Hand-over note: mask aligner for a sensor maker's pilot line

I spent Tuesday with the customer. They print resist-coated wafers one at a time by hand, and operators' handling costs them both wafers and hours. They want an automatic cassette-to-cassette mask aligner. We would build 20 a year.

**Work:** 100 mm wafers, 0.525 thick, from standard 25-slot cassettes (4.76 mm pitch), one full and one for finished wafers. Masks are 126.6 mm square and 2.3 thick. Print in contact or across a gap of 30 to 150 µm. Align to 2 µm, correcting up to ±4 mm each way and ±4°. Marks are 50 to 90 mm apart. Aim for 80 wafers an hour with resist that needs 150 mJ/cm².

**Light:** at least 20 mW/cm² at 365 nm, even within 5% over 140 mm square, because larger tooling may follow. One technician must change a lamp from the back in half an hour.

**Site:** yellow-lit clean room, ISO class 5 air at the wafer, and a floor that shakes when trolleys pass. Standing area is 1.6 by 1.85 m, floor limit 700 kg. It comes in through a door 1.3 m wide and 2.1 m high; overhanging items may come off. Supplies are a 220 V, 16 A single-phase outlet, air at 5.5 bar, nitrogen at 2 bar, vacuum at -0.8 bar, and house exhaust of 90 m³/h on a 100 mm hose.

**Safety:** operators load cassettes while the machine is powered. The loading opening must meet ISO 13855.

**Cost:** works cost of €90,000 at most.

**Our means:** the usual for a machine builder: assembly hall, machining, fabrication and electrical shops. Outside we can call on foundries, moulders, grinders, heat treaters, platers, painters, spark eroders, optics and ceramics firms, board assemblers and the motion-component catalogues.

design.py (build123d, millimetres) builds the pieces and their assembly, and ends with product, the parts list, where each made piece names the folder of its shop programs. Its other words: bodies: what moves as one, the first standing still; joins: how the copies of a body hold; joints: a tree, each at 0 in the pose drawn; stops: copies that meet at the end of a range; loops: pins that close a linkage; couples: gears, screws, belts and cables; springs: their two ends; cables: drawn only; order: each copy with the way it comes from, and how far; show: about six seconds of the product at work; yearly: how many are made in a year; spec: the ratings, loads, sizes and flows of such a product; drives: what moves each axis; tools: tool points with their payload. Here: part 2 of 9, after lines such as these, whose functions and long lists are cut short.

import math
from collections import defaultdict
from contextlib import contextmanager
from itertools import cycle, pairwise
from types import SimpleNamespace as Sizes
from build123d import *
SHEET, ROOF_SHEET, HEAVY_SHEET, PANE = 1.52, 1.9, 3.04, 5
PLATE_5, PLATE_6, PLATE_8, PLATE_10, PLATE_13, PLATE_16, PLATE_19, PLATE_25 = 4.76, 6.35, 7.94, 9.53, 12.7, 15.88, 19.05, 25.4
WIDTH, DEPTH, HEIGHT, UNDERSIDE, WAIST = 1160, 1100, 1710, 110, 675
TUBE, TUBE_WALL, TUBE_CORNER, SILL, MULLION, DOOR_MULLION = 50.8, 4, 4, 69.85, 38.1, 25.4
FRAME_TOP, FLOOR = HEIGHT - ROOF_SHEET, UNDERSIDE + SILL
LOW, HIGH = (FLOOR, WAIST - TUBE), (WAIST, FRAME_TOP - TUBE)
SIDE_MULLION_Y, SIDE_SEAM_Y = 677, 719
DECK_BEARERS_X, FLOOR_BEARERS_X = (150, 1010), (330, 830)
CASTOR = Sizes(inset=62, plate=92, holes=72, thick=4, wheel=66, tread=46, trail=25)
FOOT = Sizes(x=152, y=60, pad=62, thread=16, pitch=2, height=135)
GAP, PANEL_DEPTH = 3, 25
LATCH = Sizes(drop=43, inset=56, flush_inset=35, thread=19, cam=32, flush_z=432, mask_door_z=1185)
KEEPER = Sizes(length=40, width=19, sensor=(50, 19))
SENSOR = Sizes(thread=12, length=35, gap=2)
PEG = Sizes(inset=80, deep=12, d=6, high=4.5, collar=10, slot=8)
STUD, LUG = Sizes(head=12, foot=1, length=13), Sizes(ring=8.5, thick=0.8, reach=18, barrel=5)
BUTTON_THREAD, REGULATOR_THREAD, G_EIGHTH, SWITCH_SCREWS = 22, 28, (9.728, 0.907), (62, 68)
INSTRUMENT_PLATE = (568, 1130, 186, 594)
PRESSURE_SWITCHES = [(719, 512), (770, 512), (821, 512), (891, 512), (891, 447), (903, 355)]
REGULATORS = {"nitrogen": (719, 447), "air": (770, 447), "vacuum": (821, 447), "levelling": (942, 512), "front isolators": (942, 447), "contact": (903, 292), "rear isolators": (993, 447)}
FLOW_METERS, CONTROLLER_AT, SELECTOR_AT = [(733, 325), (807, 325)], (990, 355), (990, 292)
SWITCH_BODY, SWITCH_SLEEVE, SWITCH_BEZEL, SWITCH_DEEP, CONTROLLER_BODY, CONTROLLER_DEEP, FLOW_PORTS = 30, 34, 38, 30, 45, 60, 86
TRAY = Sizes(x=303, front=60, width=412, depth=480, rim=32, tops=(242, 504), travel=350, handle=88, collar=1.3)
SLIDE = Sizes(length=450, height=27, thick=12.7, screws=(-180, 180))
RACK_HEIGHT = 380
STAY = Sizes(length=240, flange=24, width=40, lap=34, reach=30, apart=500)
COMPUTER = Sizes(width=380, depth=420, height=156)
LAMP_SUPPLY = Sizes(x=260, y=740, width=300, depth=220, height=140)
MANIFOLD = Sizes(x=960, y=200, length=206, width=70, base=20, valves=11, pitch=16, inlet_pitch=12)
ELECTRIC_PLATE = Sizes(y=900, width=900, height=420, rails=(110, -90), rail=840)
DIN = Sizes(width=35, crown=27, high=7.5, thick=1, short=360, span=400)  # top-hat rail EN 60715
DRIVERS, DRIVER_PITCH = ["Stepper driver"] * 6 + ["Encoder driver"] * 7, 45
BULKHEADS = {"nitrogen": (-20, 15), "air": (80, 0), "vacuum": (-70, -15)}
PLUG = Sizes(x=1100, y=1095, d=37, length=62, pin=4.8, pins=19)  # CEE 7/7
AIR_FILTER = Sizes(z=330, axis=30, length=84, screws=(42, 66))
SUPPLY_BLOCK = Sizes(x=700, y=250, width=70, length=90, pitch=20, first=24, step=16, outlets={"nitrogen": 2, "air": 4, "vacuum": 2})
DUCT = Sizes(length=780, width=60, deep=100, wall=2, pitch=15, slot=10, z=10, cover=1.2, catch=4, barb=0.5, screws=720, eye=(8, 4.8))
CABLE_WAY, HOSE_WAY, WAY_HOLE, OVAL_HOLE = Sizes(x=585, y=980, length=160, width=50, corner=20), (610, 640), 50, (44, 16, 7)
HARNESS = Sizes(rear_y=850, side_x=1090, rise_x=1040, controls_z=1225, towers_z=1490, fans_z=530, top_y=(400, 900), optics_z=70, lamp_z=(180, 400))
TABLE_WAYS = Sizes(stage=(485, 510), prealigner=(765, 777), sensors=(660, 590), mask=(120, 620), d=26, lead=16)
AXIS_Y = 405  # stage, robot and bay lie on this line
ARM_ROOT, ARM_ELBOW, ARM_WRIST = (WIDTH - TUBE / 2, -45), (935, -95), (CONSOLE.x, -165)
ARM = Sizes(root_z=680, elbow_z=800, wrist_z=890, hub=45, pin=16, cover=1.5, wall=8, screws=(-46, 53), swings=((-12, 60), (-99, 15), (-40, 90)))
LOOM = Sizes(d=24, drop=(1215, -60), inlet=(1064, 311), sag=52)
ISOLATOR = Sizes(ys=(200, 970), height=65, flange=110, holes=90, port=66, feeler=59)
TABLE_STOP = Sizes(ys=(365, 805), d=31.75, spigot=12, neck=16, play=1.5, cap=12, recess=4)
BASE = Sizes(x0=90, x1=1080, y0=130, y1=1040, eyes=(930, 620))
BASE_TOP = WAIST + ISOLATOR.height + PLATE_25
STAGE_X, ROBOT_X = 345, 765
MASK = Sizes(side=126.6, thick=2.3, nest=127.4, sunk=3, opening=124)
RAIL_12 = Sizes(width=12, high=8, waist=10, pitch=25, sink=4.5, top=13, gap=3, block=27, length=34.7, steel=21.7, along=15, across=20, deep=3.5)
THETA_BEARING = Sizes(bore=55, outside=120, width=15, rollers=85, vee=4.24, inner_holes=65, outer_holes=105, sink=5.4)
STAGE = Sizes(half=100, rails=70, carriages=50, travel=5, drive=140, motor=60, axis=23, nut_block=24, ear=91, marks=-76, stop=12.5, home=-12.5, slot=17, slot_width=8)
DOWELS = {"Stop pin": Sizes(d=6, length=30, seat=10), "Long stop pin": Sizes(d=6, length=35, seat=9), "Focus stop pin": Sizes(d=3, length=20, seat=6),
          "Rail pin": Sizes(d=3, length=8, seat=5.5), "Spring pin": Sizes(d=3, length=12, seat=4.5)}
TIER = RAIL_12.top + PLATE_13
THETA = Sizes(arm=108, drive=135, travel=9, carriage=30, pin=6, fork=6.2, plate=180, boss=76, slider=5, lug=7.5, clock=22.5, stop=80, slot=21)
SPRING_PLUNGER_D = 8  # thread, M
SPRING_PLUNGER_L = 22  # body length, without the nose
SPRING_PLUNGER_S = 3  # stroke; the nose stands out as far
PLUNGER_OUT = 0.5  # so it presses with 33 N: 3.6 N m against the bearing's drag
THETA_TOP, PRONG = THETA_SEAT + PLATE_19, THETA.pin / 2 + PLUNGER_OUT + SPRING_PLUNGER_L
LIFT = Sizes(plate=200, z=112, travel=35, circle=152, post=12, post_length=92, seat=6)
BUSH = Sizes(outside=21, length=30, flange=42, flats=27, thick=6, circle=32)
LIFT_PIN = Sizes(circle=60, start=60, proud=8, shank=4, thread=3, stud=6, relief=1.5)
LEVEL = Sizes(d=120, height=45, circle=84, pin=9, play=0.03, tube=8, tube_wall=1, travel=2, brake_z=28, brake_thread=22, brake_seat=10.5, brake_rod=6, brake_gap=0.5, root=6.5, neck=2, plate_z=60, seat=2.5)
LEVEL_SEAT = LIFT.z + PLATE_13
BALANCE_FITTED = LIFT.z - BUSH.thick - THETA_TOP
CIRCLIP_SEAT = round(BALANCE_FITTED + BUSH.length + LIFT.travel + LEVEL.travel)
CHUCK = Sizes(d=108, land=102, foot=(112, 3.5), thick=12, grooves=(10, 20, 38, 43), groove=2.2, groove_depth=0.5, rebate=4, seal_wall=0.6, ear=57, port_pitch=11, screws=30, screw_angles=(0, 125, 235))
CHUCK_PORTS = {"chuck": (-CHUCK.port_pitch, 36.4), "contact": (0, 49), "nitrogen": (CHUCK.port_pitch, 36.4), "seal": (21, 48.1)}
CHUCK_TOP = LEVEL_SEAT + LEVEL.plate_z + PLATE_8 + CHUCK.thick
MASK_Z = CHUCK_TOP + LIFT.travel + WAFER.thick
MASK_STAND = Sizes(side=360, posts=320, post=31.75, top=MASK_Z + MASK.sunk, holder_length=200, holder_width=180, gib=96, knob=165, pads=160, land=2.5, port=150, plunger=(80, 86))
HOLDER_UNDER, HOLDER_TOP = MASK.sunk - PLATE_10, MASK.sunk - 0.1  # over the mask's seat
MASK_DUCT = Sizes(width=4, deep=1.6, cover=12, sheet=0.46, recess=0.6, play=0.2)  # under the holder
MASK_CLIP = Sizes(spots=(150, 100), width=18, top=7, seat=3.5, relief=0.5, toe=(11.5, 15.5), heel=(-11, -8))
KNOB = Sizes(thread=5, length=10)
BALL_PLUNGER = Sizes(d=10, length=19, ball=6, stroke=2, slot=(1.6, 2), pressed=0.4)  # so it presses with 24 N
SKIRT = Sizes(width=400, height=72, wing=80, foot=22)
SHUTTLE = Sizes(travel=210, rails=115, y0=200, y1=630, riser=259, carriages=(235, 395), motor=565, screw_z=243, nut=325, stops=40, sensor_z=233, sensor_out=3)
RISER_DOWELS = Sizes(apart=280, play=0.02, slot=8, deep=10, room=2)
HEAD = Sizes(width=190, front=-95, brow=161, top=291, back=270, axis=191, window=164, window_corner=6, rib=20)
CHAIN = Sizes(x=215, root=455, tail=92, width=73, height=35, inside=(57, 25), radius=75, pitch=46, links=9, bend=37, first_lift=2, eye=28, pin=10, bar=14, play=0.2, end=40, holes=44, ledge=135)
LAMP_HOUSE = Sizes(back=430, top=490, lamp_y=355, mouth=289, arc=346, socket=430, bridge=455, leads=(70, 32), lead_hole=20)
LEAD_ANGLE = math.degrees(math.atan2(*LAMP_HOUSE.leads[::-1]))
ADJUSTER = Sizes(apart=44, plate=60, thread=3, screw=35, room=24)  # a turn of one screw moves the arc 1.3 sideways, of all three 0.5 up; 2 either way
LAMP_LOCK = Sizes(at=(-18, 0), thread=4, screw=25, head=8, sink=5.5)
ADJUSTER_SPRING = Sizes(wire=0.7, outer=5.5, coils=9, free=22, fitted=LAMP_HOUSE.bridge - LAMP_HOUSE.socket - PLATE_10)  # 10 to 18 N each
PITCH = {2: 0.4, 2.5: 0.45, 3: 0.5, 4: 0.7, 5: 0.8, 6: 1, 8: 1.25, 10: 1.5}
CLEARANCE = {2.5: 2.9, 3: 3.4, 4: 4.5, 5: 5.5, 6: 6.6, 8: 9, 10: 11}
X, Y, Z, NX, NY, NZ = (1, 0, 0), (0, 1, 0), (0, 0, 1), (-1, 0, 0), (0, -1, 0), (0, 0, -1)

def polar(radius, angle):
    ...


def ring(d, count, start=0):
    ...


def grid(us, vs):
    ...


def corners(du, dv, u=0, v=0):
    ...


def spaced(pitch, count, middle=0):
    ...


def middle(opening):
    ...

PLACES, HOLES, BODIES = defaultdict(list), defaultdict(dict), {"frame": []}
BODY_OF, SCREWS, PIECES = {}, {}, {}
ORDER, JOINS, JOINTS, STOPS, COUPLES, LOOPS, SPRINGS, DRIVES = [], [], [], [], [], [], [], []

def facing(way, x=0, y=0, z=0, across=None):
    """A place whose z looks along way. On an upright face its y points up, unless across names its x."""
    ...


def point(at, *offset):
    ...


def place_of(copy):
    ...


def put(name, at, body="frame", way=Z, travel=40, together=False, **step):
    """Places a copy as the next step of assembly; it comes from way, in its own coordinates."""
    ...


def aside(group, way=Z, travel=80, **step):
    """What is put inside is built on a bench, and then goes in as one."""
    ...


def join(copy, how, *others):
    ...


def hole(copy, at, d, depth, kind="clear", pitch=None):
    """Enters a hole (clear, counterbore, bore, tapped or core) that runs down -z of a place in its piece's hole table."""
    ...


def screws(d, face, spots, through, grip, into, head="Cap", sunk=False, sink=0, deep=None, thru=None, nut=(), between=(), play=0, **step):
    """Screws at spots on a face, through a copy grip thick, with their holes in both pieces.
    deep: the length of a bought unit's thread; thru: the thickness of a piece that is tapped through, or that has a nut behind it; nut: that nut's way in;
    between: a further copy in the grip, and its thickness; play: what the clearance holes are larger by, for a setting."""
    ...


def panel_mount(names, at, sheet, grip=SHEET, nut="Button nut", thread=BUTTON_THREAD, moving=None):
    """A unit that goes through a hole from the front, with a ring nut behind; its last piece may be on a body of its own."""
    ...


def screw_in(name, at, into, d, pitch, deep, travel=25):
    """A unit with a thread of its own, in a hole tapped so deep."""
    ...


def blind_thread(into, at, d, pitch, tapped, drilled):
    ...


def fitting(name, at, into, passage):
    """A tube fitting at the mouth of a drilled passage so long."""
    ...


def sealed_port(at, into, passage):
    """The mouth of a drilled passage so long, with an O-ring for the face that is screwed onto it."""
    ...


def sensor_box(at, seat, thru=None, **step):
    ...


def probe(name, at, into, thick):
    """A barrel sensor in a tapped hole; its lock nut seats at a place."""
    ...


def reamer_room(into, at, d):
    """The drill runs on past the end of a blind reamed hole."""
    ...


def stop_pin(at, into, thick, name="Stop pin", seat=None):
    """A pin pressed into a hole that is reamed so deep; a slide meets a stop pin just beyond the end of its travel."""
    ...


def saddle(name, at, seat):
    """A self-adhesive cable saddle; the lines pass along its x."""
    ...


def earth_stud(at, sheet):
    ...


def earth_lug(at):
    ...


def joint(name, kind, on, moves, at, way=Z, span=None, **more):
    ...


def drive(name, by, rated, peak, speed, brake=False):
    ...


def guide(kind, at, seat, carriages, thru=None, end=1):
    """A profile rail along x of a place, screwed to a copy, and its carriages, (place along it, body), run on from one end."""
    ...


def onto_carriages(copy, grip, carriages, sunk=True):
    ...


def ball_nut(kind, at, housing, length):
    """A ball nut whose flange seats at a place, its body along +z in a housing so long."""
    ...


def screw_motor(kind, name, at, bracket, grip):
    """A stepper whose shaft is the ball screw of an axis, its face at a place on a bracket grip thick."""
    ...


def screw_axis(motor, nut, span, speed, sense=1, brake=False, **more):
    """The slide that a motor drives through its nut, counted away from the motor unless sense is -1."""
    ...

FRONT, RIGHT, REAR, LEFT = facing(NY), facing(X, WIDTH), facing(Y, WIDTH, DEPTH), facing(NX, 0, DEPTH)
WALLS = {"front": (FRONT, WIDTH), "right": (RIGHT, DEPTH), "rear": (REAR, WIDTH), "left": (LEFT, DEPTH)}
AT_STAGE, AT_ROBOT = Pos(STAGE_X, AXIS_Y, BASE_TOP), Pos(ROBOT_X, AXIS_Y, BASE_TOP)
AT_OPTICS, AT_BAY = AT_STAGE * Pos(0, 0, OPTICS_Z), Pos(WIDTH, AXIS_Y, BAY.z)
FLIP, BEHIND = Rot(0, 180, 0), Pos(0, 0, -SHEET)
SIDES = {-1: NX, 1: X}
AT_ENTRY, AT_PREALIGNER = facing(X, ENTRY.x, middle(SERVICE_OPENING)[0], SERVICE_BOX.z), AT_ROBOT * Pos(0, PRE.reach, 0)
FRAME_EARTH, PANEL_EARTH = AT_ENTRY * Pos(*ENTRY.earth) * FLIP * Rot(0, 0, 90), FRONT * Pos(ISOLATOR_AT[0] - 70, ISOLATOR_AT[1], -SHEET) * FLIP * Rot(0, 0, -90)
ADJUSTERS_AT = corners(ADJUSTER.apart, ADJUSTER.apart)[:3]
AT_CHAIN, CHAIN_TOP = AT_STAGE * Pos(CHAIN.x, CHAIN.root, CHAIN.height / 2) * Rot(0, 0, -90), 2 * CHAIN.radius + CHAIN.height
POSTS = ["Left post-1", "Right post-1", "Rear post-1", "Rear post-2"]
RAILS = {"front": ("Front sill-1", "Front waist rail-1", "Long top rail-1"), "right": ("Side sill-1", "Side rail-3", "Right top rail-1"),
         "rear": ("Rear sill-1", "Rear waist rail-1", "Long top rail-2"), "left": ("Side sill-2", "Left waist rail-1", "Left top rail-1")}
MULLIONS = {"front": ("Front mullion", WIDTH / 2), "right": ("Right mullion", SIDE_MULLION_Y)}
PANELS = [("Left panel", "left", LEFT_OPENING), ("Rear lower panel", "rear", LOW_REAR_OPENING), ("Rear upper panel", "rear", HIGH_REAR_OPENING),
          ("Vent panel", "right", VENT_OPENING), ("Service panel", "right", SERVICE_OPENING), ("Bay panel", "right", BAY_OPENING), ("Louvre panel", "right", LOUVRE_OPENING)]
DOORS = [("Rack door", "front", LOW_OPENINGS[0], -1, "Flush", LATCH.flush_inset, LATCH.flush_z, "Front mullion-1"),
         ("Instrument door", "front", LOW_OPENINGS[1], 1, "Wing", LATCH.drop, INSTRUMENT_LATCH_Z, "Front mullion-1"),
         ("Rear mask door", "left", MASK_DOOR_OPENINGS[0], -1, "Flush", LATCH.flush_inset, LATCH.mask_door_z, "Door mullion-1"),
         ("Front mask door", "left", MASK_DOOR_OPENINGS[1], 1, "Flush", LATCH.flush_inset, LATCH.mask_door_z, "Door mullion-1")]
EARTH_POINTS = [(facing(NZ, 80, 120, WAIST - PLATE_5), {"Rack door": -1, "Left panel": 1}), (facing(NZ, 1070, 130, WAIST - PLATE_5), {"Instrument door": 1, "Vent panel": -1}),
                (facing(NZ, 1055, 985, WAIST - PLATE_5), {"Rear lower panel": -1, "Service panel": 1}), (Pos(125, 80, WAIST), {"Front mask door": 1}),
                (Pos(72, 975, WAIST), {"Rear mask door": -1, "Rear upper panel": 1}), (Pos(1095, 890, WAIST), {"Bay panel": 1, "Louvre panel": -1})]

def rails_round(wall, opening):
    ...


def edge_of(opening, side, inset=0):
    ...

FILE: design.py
def lay_frame():
    def rail(k, wall, level, z):
        at, length = WALLS[wall]
        join(put(RAILS[wall][level].rpartition("-")[0], at * Pos(length / 2, z, -TUBE / 2) * Rot(-90, 0, 0), way=NY, travel=60), "weld", POSTS[k], POSTS[(k + 1) % 4])

    def decking(name, bearers, z, level):
        under = [join(put("Side rail", Pos(x, DEPTH / 2, z - PLATE_5 - TUBE) * Rot(0, 0, 90), travel=60), "weld", RAILS["front"][level], RAILS["rear"][level]) for x in bearers]
        join(put(name, Pos(WIDTH / 2, DEPTH / 2, z - PLATE_5)), "weld", *under, *[r[level] for r in RAILS.values()])  # stitch welded

    for k, wall in enumerate(WALLS):  # MIG welded, ground flush outside
        put(POSTS[k].rpartition("-")[0], Pos(point(WALLS[wall][0], TUBE / 2, UNDERSIDE, -TUBE / 2)), travel=80)
        rail(k, wall, 0, UNDERSIDE)
    backing = join(put("Arm backing", FRONT * Pos(ARM_ROOT[0], ARM.root_z, -TUBE_WALL), way=NY, travel=ARM.root_z), "weld", POSTS[1])
    for v in spaced(40, 2):  # for its plug welds
        hole(POSTS[1], place_of(backing) * Pos(0, v, TUBE_WALL), 12, TUBE_WALL)
    decking("Floor plate", FLOOR_BEARERS_X, FLOOR, 0)
    for k, (wall, (at, length)) in enumerate(WALLS.items()):
        if wall in MULLIONS:
            name, u = MULLIONS[wall]
            join(put(name, at * Pos(u, FLOOR, -TUBE / 2) * Rot(-90, 0, 0)), "weld", *RAILS[wall][:2])
        join(put("Corner plate", at * Pos(0, UNDERSIDE - PLATE_16, 0) * Rot(-90, 0, 0), way=NZ), "weld", RAILS[wall][0], list(RAILS.values())[k - 1][0])
        rail(k, wall, 1, WAIST - TUBE)
    decking("Deck plate", DECK_BEARERS_X, WAIST, 1)
    join(put("Robot well", Pos(ROBOT_X, AXIS_Y, WAIST - PLATE_5), path=[[0, 0, -60], [0, -600, 0]]), "weld", "Deck plate-1")
    for spot in grid(DECK_BEARERS_X, TABLE_STOP.ys):
        hole("Deck plate-1", place_of(join(put("Table stop", Pos(*spot, WAIST)), "weld", "Deck plate-1")), TABLE_STOP.spigot + 0.2, PLATE_5)
    for at, _ in EARTH_POINTS:
        join(put("Earth tab", at, travel=20), "weld", "Deck plate-1")
    earth_stud(FRAME_EARTH, join(put("Service bracket", AT_ENTRY), "weld", "Right mullion-1", "Rear post-1", "Side sill-1"))
    join(put("Door mullion", LEFT * Pos(DEPTH / 2, WAIST, -TUBE / 2) * Rot(-90, 0, 0)), "weld", *RAILS["left"][1:])
    for k, wall in enumerate(WALLS):
        rail(k, wall, 2, FRAME_TOP - TUBE)
    for _, wall, opening, side, kind, _, z, mullion in DOORS:
        join(put("Door keeper" if kind == "Flush" else "Latch keeper", WALLS[wall][0] * Pos(edge_of(opening, -side), z, -PANEL_DEPTH) * Rot(0, 0, 90 * side)), "weld", mullion)
    for _, wall, opening in PANELS:
        at, (below, above) = WALLS[wall][0], rails_round(wall, opening)
        for side in SIDES:
            keeper = "Door keeper" if side < 0 and opening[2:] == HIGH else "Latch keeper"  # each panel of the process room has an interlock
            join(put(keeper, at * Pos(edge_of(opening, side, LATCH.inset), opening[3], -PANEL_DEPTH)), "weld", above)
            join(put("Panel peg", at * Pos(edge_of(opening, side, PEG.inset), opening[2], -PEG.deep) * Rot(-90, 0, 0), way=NY), "weld", below)
    for k in range(4):
        plate = f"Corner plate-{k + 1}"
        at = place_of(plate)
        castor = Pos(point(at, CASTOR.inset, CASTOR.inset, 0))
        fork = put("Castor fork", castor, way=NZ)
        put("Castor wheel", castor, together=True)
        screws(8, castor * facing(NZ, z=-CASTOR.thick), corners(CASTOR.holes, CASTOR.holes), fork, CASTOR.thick, plate, thru=PLATE_16)
        seat = at * Pos(*((FOOT.y, FOOT.x) if k % 2 else (FOOT.x, FOOT.y)), PLATE_16)
        hole(plate, seat, FOOT.thread, PLATE_16, "tapped", FOOT.pitch)
        put("Levelling foot", Pos(point(seat, 0, 0, -UNDERSIDE)), way=NZ, travel=50)
    for k, at in enumerate(PLACES["Door keeper"]):
        seat = at * Pos(KEEPER.sensor[0], -KEEPER.sensor[1])
        hole(f"Door keeper-{k + 1}", seat, SENSOR.thread, HEAVY_SHEET, "tapped", 1)
        put("Door sensor", seat * Pos(0, 0, PANEL_DEPTH - SHEET - SENSOR.gap))
    for name, spot, z, sheet in (("Round grommet", LOOM.inlet, FLOOR, "Floor plate-1"), ("Round grommet", HOSE_WAY, WAIST, "Deck plate-1"), ("Cable way grommet", (CABLE_WAY.x, CABLE_WAY.y), WAIST, "Deck plate-1")):
        join(put(name, Pos(*spot, z), travel=15), "snap", sheet)
    saddle("Large saddle", Pos(ROBOT_X, HARNESS.rear_y, WAIST), "Deck plate-1")
    saddle("Large saddle", Pos(HARNESS.side_x, AXIS_Y, WAIST) * Rot(0, 0, 90), "Deck plate-1")
    saddle("Small saddle", facing(X, TUBE, DEPTH / 2, 1000, across=Z), "Door mullion-1")
    saddle("Small saddle", facing(NX, WIDTH - TUBE, SIDE_MULLION_Y, HARNESS.fans_z), "Right mullion-1")
    for y in HARNESS.top_y:
        saddle("Small saddle", facing(NX, WIDTH - TUBE, y, FRAME_TOP - TUBE / 2), "Right top rail-1")


def din_row(name, length, at, sheet, devices, thru=HEAVY_SHEET):
    rail, spans = put(name, at, BODY_OF[sheet]), round(length / DIN.span)
    screws(3, at * Pos(0, 0, DIN.thick), grid(spaced((length - 40) / spans, spans + 1), [0]), rail, DIN.thick, sheet, "Button", thru=thru)
    for device, x in devices:
        join(put(device, at * Pos(x, 0, 0), BODY_OF[sheet], X, length / 2 - x + 70), "clamp", rail)


def foot_screws(copy, height, along, thick=SHEET, **step):
    """Holds a folded plate down to the floor by its lowest flange."""
    screws(4, place_of(copy) * facing(Y, 0, thick - height / 2, -PANEL_DEPTH / 2 - thick), grid(along, [0]), copy, thick, "Floor plate-1", "Button", thru=PLATE_5, **step)


def lay_pneumatics():
    manifold = put("Valve manifold", Pos(MANIFOLD.x, MANIFOLD.y, FLOOR), path=[[0, 0, 20], [320, 0, 0]])
    screws(4, place_of(manifold) * Pos(0, 0, MANIFOLD.base), corners(MANIFOLD.length - 14, MANIFOLD.width - 20), manifold, MANIFOLD.base, "Floor plate-1", thru=PLATE_5)
    at, steps = Pos(SUPPLY_BLOCK.x, SUPPLY_BLOCK.y, FLOOR + PLATE_25), [SUPPLY_BLOCK.first + k * SUPPLY_BLOCK.step for k in range(4)]
    with aside("supply block", path=[[0, 0, 20], [0, -320, 0]]):
        block = put("Supply block", at)
        for x, outlets in zip(spaced(SUPPLY_BLOCK.pitch, 3), SUPPLY_BLOCK.outlets.values()):
            fitting("Supply fitting", at * facing(Y, x, 0, -PLATE_25 / 2), block, steps[outlets - 1] + 4)
            for step in steps[:outlets]:
                fitting("Tube fitting", at * Pos(x, -step, 0), block, PLATE_25 / 2)
    screws(4, at, grid(spaced(2 * SUPPLY_BLOCK.pitch, 2), [-steps[-1]]), block, PLATE_25, "Floor plate-1", sink=5.5, thru=PLATE_5)
    at = facing(NX, WIDTH - TUBE, SIDE_MULLION_Y, AIR_FILTER.z)
    screws(4, at * Pos(0, 0, 2), grid([0], AIR_FILTER.screws), put("Air filter", at, path=[[-10, 0, 0], [0, -120, 0], [150, 0, 0]]), 2, "Right mullion-1", "Button", thru=TUBE_WALL)


def lay_services():
    put("Mains plug", facing(NX, PLUG.x, PLUG.y, PLUG.d / 2), way=NX, travel=80)
    earth_lug(FRAME_EARTH)
    supply = put("Lamp supply", Pos(LAMP_SUPPLY.x, LAMP_SUPPLY.y, FLOOR), path=[[0, 0, 20], [-450, 0, 0]])
    screws(4, place_of(supply) * Pos(0, 0, 2), corners(LAMP_SUPPLY.width + 20, LAMP_SUPPLY.depth - 40), supply, 2, "Floor plate-1", "Button", thru=PLATE_5)
    at = facing(Y, WIDTH / 2, ELECTRIC_PLATE.y, FLOOR + ELECTRIC_PLATE.height / 2)
    with aside("electrics", path=[[0, 0, 8], [-1060, 0, 0]]):
        plate = put("Electric plate", at)
        din_row("Long DIN rail", ELECTRIC_PLATE.rail, at * Pos(0, ELECTRIC_PLATE.rails[0], 0), plate,
                [("Terminal row", -345), *[("Circuit breaker", x) for x in spaced(36, 5, -188)], ("Terminal row", -30), ("Terminal row", 105), ("Safety relay", 187), ("Contactor", 225), ("Drive breaker", 270), ("Power supply", 345)])
        duct = put("Main duct", at * Pos(0, DUCT.z, 0))
        screws(4, place_of(duct) * Pos(0, 0, DUCT.wall), grid(spaced(DUCT.screws / 2, 3), [0]), duct, DUCT.wall, plate, "Button", thru=HEAVY_SHEET)
        join(put("Duct cover", place_of(duct) * Pos(0, 0, DUCT.deep)), "snap", duct)
        din_row("Long DIN rail", ELECTRIC_PLATE.rail, at * Pos(0, ELECTRIC_PLATE.rails[1], 0), plate, [*zip(DRIVERS, spaced(DRIVER_PITCH, len(DRIVERS))), ("Safety relay", 322), ("Contactor", 360)])
    foot_screws(plate, ELECTRIC_PLATE.height, spaced(400, 3), HEAVY_SHEET, path=[[0, 0, 200], [0, -60, 0], [1050, 0, 0]])
    for x in spaced(STAY.apart, 2):  # its top is stayed to the deck
        corner = at * Pos(x, WAIST - PLATE_5 - point(at)[2])
        stay, spots = put("Plate stay", corner, path=[[0, 100, 0], [0, 0, -10], [0, 15, -40], [0, 200, 0]]), grid(spaced(STAY.width / 2, 2), [0])
        screws(4, at * Pos(x, ELECTRIC_PLATE.height / 2 - STAY.lap + 10, HEAVY_SHEET), spots, stay, HEAVY_SHEET, plate, "Button", thru=HEAVY_SHEET)
        screws(4, corner * facing(NY, 0, -HEAVY_SHEET, STAY.reach - 9), spots, stay, HEAVY_SHEET, "Deck plate-1", "Button", thru=PLATE_5)

    centre = Pos(TRAY.x, TRAY.front + TRAY.depth / 2, 0)
    racks = {side: put("Rack side", centre * facing(SIDES[-side], side * (TRAY.width / 2 + SLIDE.thick), 0, FLOOR + RACK_HEIGHT / 2), path=[[-40 * side, 0, 5], [0, -560, 0]]) for side in SIDES}
    for side, rack in racks.items():
        foot_screws(rack, RACK_HEIGHT, spaced(400, 2))
        top = place_of(rack) * Pos(0, RACK_HEIGHT / 2)  # its top is stayed to the deck
        stay, spots = put("Rack stay", top, path=[[-30 * side, 0, 0], [0, 0, -80], [0, -500, 0]]), grid(spaced(STAY.length - 40, 2), [0])
        screws(4, top * facing(NY, 0, -SHEET, 8 - STAY.flange), spots, rack, SHEET, stay, "Button", thru=HEAVY_SHEET, path=[[0, 0, -10], [15 if side > 0 else -100, 0, 0], [0, -560, 0]])
        screws(4, top * facing(NY, 0, WAIST - PLATE_5 - HEAVY_SHEET - point(top)[2], 8 - STAY.flange), spots, stay, HEAVY_SHEET, "Deck plate-1", "Button", thru=PLATE_5)
    for name, top in zip(("Computer tray", "Controller tray"), TRAY.tops):
        at, body, runners = centre * Pos(0, 0, top), name.lower(), []
        for side, way in SIDES.items():
            flank = at * facing(way, side * TRAY.width / 2, 0, -TRAY.rim / 2 - 1, across=Y)
            channel = put("Slide channel", flank, way=NX, travel=550)
            runners.append(put("Slide runner", flank, body, together=True))
            screws(4, flank * Pos(0, 0, SLIDE.thick + SHEET), grid(SLIDE.screws, [0]), racks[side], SHEET, channel, "Button", deep=4, path=[[side * (PANEL_DEPTH + 4), 0, 0], [0, -560, 0]])
        with aside(body, NY, 560):
            tray = put(name, at, body)
            front = at * facing(NY, 0, -TRAY.depth / 2, -TRAY.rim / 2)
            screws(4, front * BEHIND * FLIP, grid(spaced(TRAY.handle, 2), [0]), tray, SHEET, put("Tray handle", front, body), "Button", deep=8)
            if name == "Computer tray":
                screws(4, at * BEHIND * FLIP, corners(COMPUTER.width - 60, COMPUTER.depth - 60), tray, SHEET, put("Computer", at, body), "Button", deep=8)
            else:
                duct = put("Wiring duct", at * Pos(0, 25 - TRAY.depth / 2, 0), body)
                screws(3, place_of(duct) * Pos(0, 0, 2), grid(spaced(300, 2), [0]), duct, 2, tray, "Button", thru=SHEET + TRAY.collar)
                din_row("Short DIN rail", DIN.short, at * Pos(0, -90, 0), tray, [("Controller", -105), *[("IO module", x) for x in spaced(46, 4, 45)]], SHEET + TRAY.collar)
        for side, runner in zip(SIDES, runners):
            screws(4, place_of(runner) * BEHIND * FLIP, grid(SLIDE.screws, [0]), tray, SHEET, runner, "Button", deep=5, path=[[-20 * side, 0, 0], [0, 0, -30], [0, -520, 0]])
        joint(body, "slide", "frame", body, flank, NX, (0, TRAY.travel), after={"rack door latch": 90, "rack door": 100})
        STOPS.extend({"joint": body, "at": end, "between": [runners[-1], channel]} for end in (0, TRAY.travel))

    face = FRONT * Pos(0, 0, -TUBE)
    with aside("instruments", path=[[0, 80, 5], [620, 0, 0]]):
        plate = put("Instrument plate", face * Pos(*middle(INSTRUMENT_PLATE)))
        for spot in PRESSURE_SWITCHES:
            put("Pressure switch", face * Pos(*spot), travel=70)
            join(put("Pressure switch clip", face * Pos(*spot), together=True), "snap", plate)
        meter = put("Temperature controller", face * Pos(*CONTROLLER_AT), travel=70)
        join(put("Temperature controller clip", place_of(meter) * BEHIND, way=NZ, travel=70), "snap", meter)
        for name, spot in REGULATORS.items():
            put("Regulator" if name in BULKHEADS else "Branch regulator", face * Pos(*spot), way=NZ)
            put("Regulator nut", face * Pos(*spot))
            hole(plate, face * Pos(*spot), REGULATOR_THREAD + 0.5, SHEET)
        for spot in FLOW_METERS:
            meter = put("Flow meter", face * Pos(*spot))
            put("Flow meter knob", face * Pos(*spot), together=True)
            screws(4, face * Pos(*spot, -SHEET) * FLIP, grid([0], spaced(50, 2)), plate, SHEET, meter, "Button", deep=6)
            for v in spaced(FLOW_PORTS, 2):
                hole(plate, place_of(meter) * Pos(0, v), 11, SHEET)
        panel_mount(["Selector switch"], face * Pos(*SELECTOR_AT), plate)
    for x, upright in ((WIDTH / 2, "Front mullion-1"), (WIDTH - TUBE + 11, "Right post-1")):
        screws(4, face * Pos(x, middle(INSTRUMENT_PLATE)[1], -SHEET) * FLIP, grid([0], spaced(340, 2)), plate, SHEET, upright, "Button", thru=TUBE_WALL)
    sensor_box(Pos(MANIFOLD.x, MANIFOLD.y - 70, FLOOR), "Floor plate-1", PLATE_5, path=[[0, 0, 30], [300, 0, 0]])


def lay_table():
    isolators = [put("Air isolator", Pos(x, y, WAIST) * Rot(0, 0, 90 if y < DEPTH / 2 else -90)) for x, y in grid(DECK_BEARERS_X, ISOLATOR.ys)]
    for copy in isolators:
        screws(4, place_of(copy) * Pos(0, 0, 5), corners(ISOLATOR.holes, ISOLATOR.holes)[::3], copy, 5, "Deck plate-1", thru=PLATE_5)
    with aside("table", Z, 1000):
        base = put("Base plate", Pos((BASE.x0 + BASE.x1) / 2, (BASE.y0 + BASE.y1) / 2, BASE_TOP))
        for spot in corners(*BASE.eyes):  # for eye bolts
            hole(base, place_of(base) * Pos(*spot), 10, PLATE_25, "tapped")
        lay_stage()
        risers = {}
        for side in SIDES:
            foot, dowel = AT_STAGE * Pos(side * SHUTTLE.rails, (SHUTTLE.y0 + SHUTTLE.y1) / 2, 0), DOWELS["Stop pin"]
            front, rear = (foot * Pos(0, y) for y in spaced(RISER_DOWELS.apart, 2))
            stop_pin(front, base, PLATE_25)  # this dowel locates the riser; the rear one stands in a slot, and only squares it
            stop_pin(rear, base, PLATE_25, seat=dowel.length - RISER_DOWELS.deep + RISER_DOWELS.room)
            risers[side], deep = put("Riser", foot), dowel.length - dowel.seat + RISER_DOWELS.room
            hole(risers[side], front * FLIP, dowel.d + RISER_DOWELS.play, deep, "bore")
            reamer_room(risers[side], front * Pos(0, 0, deep) * FLIP, dowel.d)
        with aside("shuttle motor plate", Y, 120):
            web = put("Shuttle motor plate", AT_STAGE * facing(NY, 0, SHUTTLE.motor + PLATE_13, SHUTTLE.screw_z))
            for side in SIDES:
                screw_in("Long buffer", place_of(web) * Pos(side * SHUTTLE.stops, 0, PLATE_13), web, 5, PITCH[5], PLATE_13)
        # The nut block's wing passes the home sensor's face; on an overrun the block meets the buffers alone
        probe("Shuttle home sensor", AT_STAGE * facing(NX, -SHUTTLE.rails - PLATE_25 / 2, SHUTTLE.nut + SHUTTLE.travel, SHUTTLE.sensor_z), risers[-1], PLATE_25)
        for side, riser in risers.items():
            screws(8, place_of(riser) * facing(NZ, z=-PLATE_25), grid([0], spaced(180, 3)), base, PLATE_25, riser, sunk=True)
            screws(5, place_of(web) * facing(SIDES[side], side * (SHUTTLE.rails + PLATE_25 / 2), 0, PLATE_13 / 2, across=Y), [(-15, 0), (-75, 0)], riser, PLATE_25, web)
        for spot in corners(MASK_STAND.posts, MASK_STAND.posts):
            screws(8, AT_STAGE * facing(NZ, *spot, -PLATE_25), [(0, 0)], base, PLATE_25, put("Mask post", AT_STAGE * Pos(*spot)), sunk=True)
    for copy in isolators:
        screws(10, place_of(copy) * Pos(0, 0, ISOLATOR.height + PLATE_25), [(0, 0)], base, PLATE_25, copy, sunk=True, deep=12)
    # The table floats between each stop's shoulder and cap, and round its neck. For transport the air is let off and the caps are turned over: they then clamp it to the shoulders
    for k, at in enumerate(PLACES["Table stop"], 1):
        top, web = at * Pos(0, 0, BASE_TOP - WAIST), TABLE_STOP.cap - TABLE_STOP.recess
        hole(base, top, TABLE_STOP.neck + 2 * TABLE_STOP.play, PLATE_25)
        cap = put("Table stop cap", top * Pos(0, 0, TABLE_STOP.play))
        screws(8, place_of(cap) * Pos(0, 0, web), [(0, 0)], cap, web, f"Table stop-{k}")
    sensor_box(Pos(*TABLE_WAYS.sensors, BASE_TOP) * Pos(0, 100) * Rot(0, 0, 90), base)
    for spot in (TABLE_WAYS.stage, TABLE_WAYS.prealigner, TABLE_WAYS.sensors):
        hole(base, Pos(*spot, BASE_TOP), TABLE_WAYS.d, PLATE_25)
    lug = put("Earth lug", Pos(CABLE_WAY.x + 35, CABLE_WAY.y - 80, BASE_TOP) * Rot(0, 0, 90))
    screws(4, place_of(lug) * Pos(0, 0, LUG.thick), [(0, 0)], lug, LUG.thick, base, "Button")


def stage_motor(name, at, seat):
    """A stage motor on its bracket, its screw along x of a place."""
    bracket = put("Stage motor bracket", at, BODY_OF[seat])
    screws(4, at * Pos(PLATE_13 / 2, 0, 10), grid([0], spaced(55, 2)), bracket, 10, seat)
    return screw_motor("Stage", name, at * facing(X, z=STAGE.axis), bracket, PLATE_13)


def stage_tier(name, piece, z, turn, seat, thick):
    at = AT_STAGE * Pos(0, 0, z) * Rot(0, 0, turn)
    probe("Home sensor", at * Pos(STAGE.marks - STAGE.slot / 2, STAGE.home), seat, thick)
    stop_pin(at * Pos(STAGE.marks, STAGE.stop), seat, thick)
    carriages = [c for y in spaced(2 * STAGE.rails, 2) for c in guide("Stage", at * Pos(0, y, 0), seat, [(x, name) for x in spaced(2 * STAGE.carriages, 2)], end=-1)]
    table = put(piece, AT_STAGE * Pos(0, 0, z + RAIL_12.top), name)
    onto_carriages(table, PLATE_13, carriages)
    with aside(name + " nut"):
        housing = put("Stage nut block", at * Pos(0, -STAGE.drive, STAGE.axis), name)
        nut = ball_nut("Stage", place_of(housing) * facing(X, -STAGE.nut_block / 2), housing, STAGE.nut_block)
    screws(4, at * Pos(0, -STAGE.ear, TIER + 10), grid(spaced(12, 2), [0]), housing, 10, table, sunk=True, thru=PLATE_13)
    screw_axis(stage_motor(name, at * Pos(-STAGE.motor, -STAGE.drive, 0), seat), nut, (-STAGE.travel, STAGE.travel), 10)
    return table


def lay_stage():
    table = stage_tier("stage y", "Y table", TIER, -90, stage_tier("stage x", "X table", 0, 0, "Base plate-1", PLATE_25), PLATE_13)

    at = AT_STAGE * Pos(0, 0, 2 * TIER)
    outer = put("Theta bearing outer ring", at * Rot(0, 0, THETA.clock), "stage y")
    inner = put("Theta bearing inner ring", place_of(outer), "theta", together=True)
    screws(5, at * Pos(0, 0, THETA_BEARING.width), ring(THETA_BEARING.outer_holes, 8, THETA.clock), outer, THETA_BEARING.width, table, sink=THETA_BEARING.sink, thru=PLATE_13)
    carriages = guide("Short", at * Pos(-THETA.carriage, THETA.drive, 0), table, [(0, "theta slider")])
    probe("Home sensor", at * Pos(8 + THETA.travel, THETA.arm + 8), table, PLATE_13)
    stop_pin(at * Pos(THETA.stop, 0), table, PLATE_13, "Long stop pin")
    with aside("theta slider"):
        slider = put("Theta slider", at * Pos(0, THETA.drive, RAIL_12.top), "theta slider")
        join(put("Theta pin", at * Pos(0, THETA.arm, RAIL_12.top), "theta slider"), "press", slider)
        nut = ball_nut("Stage", at * facing(NX, 8, THETA.drive, STAGE.axis), slider, 16)
    onto_carriages(slider, THETA.slider, carriages, sunk=False)
    screw_axis(stage_motor("theta slider", at * Pos(STAGE.motor, THETA.drive, 0) * Rot(0, 0, 180), table), nut, (-THETA.travel, THETA.travel), 10)

    at, posts = AT_STAGE * Pos(0, 0, THETA_TOP), ring(LIFT.circle, 3, LIFT_PIN.start)
    with aside("theta plate"):
        plate = put("Theta plate", at, "theta")
        mouth = at * facing(NX, -PRONG, THETA.arm, -PLATE_13 / 2)
        hole(plate, mouth, SPRING_PLUNGER_D, PRONG - THETA.fork + THETA.pin / 2, "tapped")
        sleeve = put("Spring plunger body", mouth * FLIP * Pos(0, 0, SPRING_PLUNGER_L), "theta", NZ)
        put("Spring plunger pin", place_of(sleeve) * Pos(0, 0, PLUNGER_OUT - SPRING_PLUNGER_S), "theta", together=True)
        probe("Z home sensor", at * Pos(0, -LIFT.circle / 2), plate, PLATE_13)
        stop_pin(at * Pos(0, LIFT.circle / 2), plate, PLATE_13, "Long stop pin")
        for spot in posts:
            hole(plate, at * Pos(*spot), LIFT.post + 0.01, LIFT.seat, "bore")  # three seats, reamed in one set-up, locate the posts
            screws(6, at * facing(NZ, *spot, -PLATE_13), [(0, 0)], plate, PLATE_13 - LIFT.seat, put("Guide post", at * Pos(*spot), "theta"))
        motor = screw_motor("Stage", "stage z", at * Pos(0, 0, -PLATE_19), plate, PLATE_19)
    screws(5, at, ring(THETA_BEARING.inner_holes, 8, THETA.clock), plate, PLATE_19, inner, sunk=True, sink=8, thru=THETA_BEARING.width)
    swing = math.degrees(math.atan2(THETA.travel, THETA.arm))
    joint("theta", "hinge", "stage y", "theta", place_of(inner), Z, (-swing, swing))
    LOOPS.append({"between": ["theta", "theta slider"], "type": "slot", "at": point(at, 0, THETA.arm, -PLATE_13 / 2), "axis": Z, "along": Y})
    carrier = put("Pin ring", at, "theta", travel=100)
    screws(4, at * Pos(0, 0, PLATE_6), ring(90, 3), carrier, PLATE_6, plate, thru=PLATE_13)
    for spot in ring(LIFT_PIN.circle, 3, LIFT_PIN.start):
        hole(carrier, place_of(put("Lift pin", at * Pos(*spot, PLATE_6), "theta")), LIFT_PIN.thread, PLATE_6, "tapped")
    for spot in posts:
        SPRINGS.append({"copy": put("Balance spring", at * Pos(*spot), "theta", travel=100), "from": ["theta", point(at, *spot)], "to": ["stage z", point(at, *spot, BALANCE_FITTED)]})

    at, seat = AT_STAGE * Pos(0, 0, LIFT.z), AT_STAGE * Pos(0, 0, LEVEL_SEAT)
    with aside("lift plate", Z, 120):
        plate = put("Z plate", at, "stage z")
        screw_axis(motor, ball_nut("Stage", at, plate, PLATE_13), (0, LIFT.travel + LEVEL.travel / 2), 10, after={"levelling": -LEVEL.travel / 2})  # the chuck gives way at the mask
        for k in range(3):
            post = at * Rot(0, 0, LIFT_PIN.start + 120 * k) * Pos(LIFT.circle / 2, 0, 0)
            hole(plate, post * FLIP, BUSH.outside + 0.02, PLATE_13, "bore")
            screws(4, post * facing(NZ, z=-BUSH.thick), ring(BUSH.circle, 2, 90), put("Ball bush", post, "stage z", NZ), BUSH.thick, plate, thru=PLATE_13)
        tube = put("Air tube", seat * Pos(0, 0, LEVEL.tube / 2), "stage z")
        head = put("Levelling body", seat, "stage z")
        screws(5, at * facing(NZ), ring(LEVEL.d - 12, 3), plate, PLATE_13, head, sunk=True, sink=7)
    for k, spot in enumerate(posts, 1):
        join(put("Circlip", AT_STAGE * Pos(*spot, THETA_TOP + CIRCLIP_SEAT), "theta", travel=10), "snap", f"Guide post-{k}")
    at = seat * Pos(0, 0, LEVEL.plate_z)
    with aside("levelling plate"):
        plate = put("Levelling plate", at, "levelling")
        for spot in ring(LEVEL.circle, 3):
            pin = put("Brake pin", seat * Pos(*spot, LEVEL.tube), "levelling", NZ)
            hole(plate, at * Pos(*spot) * FLIP, LEVEL.pin - LEVEL.play + 0.01, LEVEL.seat, "bore")  # three seats, reamed in one set-up, locate the pins
            screws(3, at * Pos(*spot, PLATE_8), [(0, 0)], plate, PLATE_8 - LEVEL.seat, pin, sink=3.2)
        for x, y in CHUCK_PORTS.values():
            fitting("Barb fitting", at * facing(Y, x, CHUCK.ear, PLATE_8 / 2), plate, CHUCK.ear - y + 3)
            sealed_port(at * Pos(x, y, PLATE_8), plate, PLATE_8 / 2)
    for k in range(3):
        at, name = seat * Rot(0, 0, 120 * k) * facing(X, LEVEL.d / 2, 0, LEVEL.brake_z), f"brake {k + 1}"
        unit = put("Brake cylinder", at, "stage z"), put("Brake rod", at, name, together=True)
        blind_thread(head, at, LEVEL.brake_thread, 1.5, 8, LEVEL.brake_seat)
        hole(head, at * Pos(0, 0, -LEVEL.brake_seat), LEVEL.brake_rod + 0.5, (LEVEL.d - LEVEL.circle) / 2 - LEVEL.brake_seat)
        joint(name, "slide", "stage z", name, at, NZ, (0, LEVEL.brake_gap))
        drive(name, unit, 87, 96, 10)
    # Each pin slides by itself, so the wafer tilts parallel to the mask before the brakes lock it; here the three slide as one
    joint("levelling", "slide", "stage z", "levelling", place_of(pin), Z, (-LEVEL.travel, 0), holds_by=[tube, pin])
    STOPS.extend({"joint": "levelling", "at": end, "between": [pin, unit[1]]} for end in (-LEVEL.travel, 0))


def lay_mask_stand():
    at = AT_STAGE * facing(NY, 0, -SKIRT.width / 2)
    screws(4, at * facing(Y, 0, SHEET, 8 - SKIRT.foot), grid(spaced(240, 2), [0]), put("Stage skirt", at, way=Y, travel=20), SHEET, "Base plate-1", "Button")
    at = AT_STAGE * Pos(0, 0, MASK_STAND.top)
    stand = put("Mask frame", at)
    for k, spot in enumerate(corners(MASK_STAND.posts, MASK_STAND.posts)):
        screws(8, at, [spot], stand, PLATE_16, f"Mask post-{k + 1}", sunk=True)
    front = at * facing(NY, 0, -MASK_STAND.side / 2 - SHEET, -PLATE_16 / 2)
    screws(4, front, grid(spaced(180, 2), [0]), put("Stage guard", front), SHEET, stand, "Button")
    for name, side in (("rear mask knob", 1), ("front mask knob", -1)):  # both knobs stand at the door's end, clear of the optics carriage
        line_of_gib = at * Pos(0, side * MASK_STAND.gib, PLATE_6)
        gib = put("Mask gib", line_of_gib * Pos(0, 0, -PLATE_6 / 2) * Rot(90 - 90 * side, 0, 0), way=(0, 0, side))
        screws(4, line_of_gib * Pos(0, 8 * side), grid(spaced(120, 3, 120 - MASK_STAND.knob), [0]), gib, PLATE_6, stand)
        mouth = at * Pos(MASK_STAND.plunger[0], side * MASK_STAND.plunger[1], PLATE_6)  # a sprung ball keeps the holder's inner end down
        hole(gib, mouth, BALL_PLUNGER.d, PLATE_6, "tapped")
        nose = mouth * Pos(0, 0, HOLDER_TOP - MASK.sunk - PLATE_6) * FLIP
        put("Ball plunger body", nose * Pos(0, 0, BALL_PLUNGER.pressed - BALL_PLUNGER.stroke), way=NZ)
        put("Ball plunger ball", nose * Pos(0, 0, -BALL_PLUNGER.stroke), together=True)
        tip = line_of_gib * Pos(-MASK_STAND.knob, -12 * side, -PLATE_6 - 0.1)
        knob = put("Mask knob", tip, name)
        hole(gib, tip * Pos(0, 0, PLATE_6 + 0.1), 5, PLATE_6, "tapped")
        joint(name, "screw", "frame", name, tip, Z, (0, 9 * 360), pitch=PITCH[5], comes_out=True)


def lay_tooling():
    """Chuck and mask holder go in by the mask door, along the mask frame's pocket."""
    top, rise = AT_STAGE * Pos(0, 0, CHUCK_TOP), MASK_Z - CHUCK_TOP + CHUCK.thick
    with aside("chuck", path=[[0, 0, rise], [-STAGE_X, 0, 0]]):
        chuck = put("Chuck", top * Pos(0, 0, -CHUCK.thick), "levelling")
        for spot in CHUCK_PORTS.values():
            hole(chuck, top * Pos(*spot), 1.6, CHUCK.thick)
        join(put("Chuck gasket", top, "levelling"), "press", chuck)  # stretched on
    # The screws stand between two grooves, unevenly, so that the chuck fits only with its ports on their seals
    screws(4, top, [polar(CHUCK.screws, a) for a in CHUCK.screw_angles], chuck, CHUCK.thick, "Levelling plate-1", sunk=True, thru=PLATE_8, path=[[0, 0, rise + 4], [-STAGE_X, 0, 0]])
    at, body = AT_STAGE * Pos(0, 0, MASK_Z), "mask holder"
    with aside(body, NX, 290):
        holder = put("Mask holder", at, body)
        join(put("Mask holder cover", at * Pos(0, 0, HOLDER_UNDER + MASK_DUCT.recess), body, NZ), "glue", holder)  # bonded airtight with epoxy
        fitting("Tube elbow", at * Pos(-MASK_STAND.port, 0, HOLDER_TOP) * Rot(0, 0, 135), holder, HOLDER_TOP - HOLDER_UNDER - MASK_DUCT.recess)
        put("Mask", at, body)
        for x, y in corners(*MASK_CLIP.spots):
            seat = at * Pos(x, y, HOLDER_TOP) * Rot(0, 0, 180 * (x > 0))
            clip = put("Mask clip", seat, body)
            hole(clip, seat * Pos(0, 0, MASK_CLIP.top), 10.5, MASK_CLIP.top - MASK_CLIP.seat, "counterbore")
            hole(clip, seat * Pos(0, 0, MASK_CLIP.seat), CLEARANCE[KNOB.thread], MASK_CLIP.seat - MASK_CLIP.relief)
            hole(holder, seat, KNOB.thread, HOLDER_TOP - HOLDER_UNDER, "tapped")
            put("Mask knob", seat * Pos(0, 0, MASK_CLIP.seat - KNOB.length), body)
    joint(body, "slide", "frame", body, at, NX, (0, MASK_STAND.holder_length), comes_out=True, holds_by=["Mask knob-2", holder],  # both knobs clamp it
          after={"front mask door latch": 90, "front mask door": 100, "rear mask knob": 360, "front mask knob": 360})

def between_sides(name, at, sides, spots, way=Y):
    """A cross plate, screwed through both side plates at spots (y, z) of its own."""
    plate = put(name, at, "shuttle", way, 300)
    for side, wall in sides.items():
        screws(4, at * facing(SIDES[side], side * HEAD.width / 2), [(side * y, z) for y, z in spots], wall, PLATE_10, plate, "Button")
    return plate


def on_edges(cover, face, ys, sides, grip=SHEET):
    """Screws a cover to the edges of both side plates."""
    for side, wall in sides.items():
        screws(3, face, grid([side * (HEAD.width - PLATE_10) / 2], ys), cover, grip, wall, "Button")


def chain_pins(travel=0):
    """The drag chain's pins, forward and up from its fixed one, with the shuttle so far back."""
    def track(s, lying):
        angle = min(max(s - lying, 0) / CHAIN.radius, math.pi)
        return min(s, lying) + CHAIN.radius * math.sin(angle) - max(s - lying - math.pi * CHAIN.radius, 0), CHAIN.radius * (1 - math.cos(angle))

    lying = CHAIN.tail
    for _ in range(10):
        s, pins = 0, [(0, 0)]
        for _ in range(CHAIN.links):
            for _ in range(6):
                s += CHAIN.pitch - math.dist(track(s, lying), pins[-1])
            pins.append(track(s, lying))
        lying += (CHAIN.tail - travel - pins[-1][0]) / 2
    return pins


def chain_bends(travel=0):
    """The angle at each link's first pin."""
    leans = [math.degrees(math.atan2(abs(b[1] - a[1]), b[0] - a[0])) for a, b in pairwise(chain_pins(travel))]
    return [b - a for a, b in pairwise([0, *leans])]


def lay_drag_chain(bed):
    foot = put("Chain foot", AT_CHAIN * Pos(-CHAIN.end, 0))
    sole, pins, bends, body = (CHAIN.height - CHAIN.inside[1]) / 2, chain_pins(), chain_bends(), "frame"
    screws(6, AT_CHAIN * Pos(-CHAIN.end / 2, 0, sole - CHAIN.height / 2), grid([0], spaced(CHAIN.holes, 2)), foot, sole, "Base plate-1", sink=3)
    for k, ((x, z), bend) in enumerate(zip(pins, bends), 1):
        at, on, body = AT_CHAIN * Pos(x, 0, z) * Rot(0, -sum(bends[:k]), 0), body, f"chain link {k}"
        put("Chain link", at, body, in_place="opened")  # its cheeks snap over the pins
        if k == 1:  # it bends as far as the others, but with both ends of the chain fixed it can only lift so little
            joint(body, "hinge", on, body, at, NY, (0, CHAIN.first_lift))
        else:
            joint(body, "hinge", on, body, at, NY, (round(-1 - bend, 1), round(CHAIN.bend - bend, 1)), limp=True)
    head = put("Chain head", AT_CHAIN * Pos(CHAIN.tail, 0, 2 * CHAIN.radius) * FLIP, "shuttle", in_place="opened")
    LOOPS.append({"between": [body, "shuttle"], "at": point(place_of(head)), "axis": X})
    edge = AT_OPTICS * facing(X, CHAIN.ledge + HEAVY_SHEET, CHAIN.root - CHAIN.tail + CHAIN.end / 2, -PLATE_19 / 2)
    bracket = put("Chain bracket", edge, "shuttle")
    screws(4, edge, grid(spaced(24, 2), [0]), bracket, HEAVY_SHEET, bed)
    screws(4, place_of(head) * facing(NZ, CHAIN.end / 2, 0, -CHAIN.height / 2 - HEAVY_SHEET), grid([0], spaced(CHAIN.holes, 2)), bracket, HEAVY_SHEET, head, "Button", deep=sole + 0.5)


def lay_lamp_mount(at, body):
    """The socket's plate hangs under the bridge on three sprung screws in an L: the outer two tilt the arc in x and y, and all three focus it."""
    plate = put("Lamp plate", at * Pos(0, 0, LAMP_HOUSE.socket), body)
    put("Lamp socket", place_of(plate) * Rot(0, 0, LEAD_ANGLE), body, NZ)
    top = place_of(put("Lamp nut", place_of(plate) * Pos(0, 0, PLATE_10), body))
    for spot in ADJUSTERS_AT:
        SPRINGS.append({"copy": put("Lamp spring", top * Pos(*spot), body), "from": [body, point(top, *spot)], "to": [body, point(top, *spot, ADJUSTER_SPRING.fitted)]})
    bridge, name = put("Lamp bridge", at * Pos(0, 0, LAMP_HOUSE.bridge), body), f"Cap screw M{ADJUSTER.thread}x{ADJUSTER.screw}"
    SCREWS[name] = f"ISO4762 M{ADJUSTER.thread}x{ADJUSTER.screw}"
    for spot in ADJUSTERS_AT:
        hole(bridge, place_of(put(name, place_of(bridge) * Pos(*spot, PLATE_10), body)), CLEARANCE[ADJUSTER.thread], PLATE_10)
        hole(plate, top * Pos(*spot), ADJUSTER.thread, PLATE_10, "tapped")
    mouth = place_of(bridge) * Pos(*LAMP_LOCK.at, PLATE_10)
    hole(bridge, mouth, LAMP_LOCK.head, LAMP_LOCK.sink, "counterbore")
    hole(bridge, mouth * Pos(0, 0, -LAMP_LOCK.sink), LAMP_LOCK.thread, PLATE_10 - LAMP_LOCK.sink, "tapped")
    put(f"Cap screw M{LAMP_LOCK.thread}x{LAMP_LOCK.screw}", top * Pos(*LAMP_LOCK.at, LAMP_LOCK.screw), body)  # a fourth presses on the plate between them, and locks the setting
    return bridge
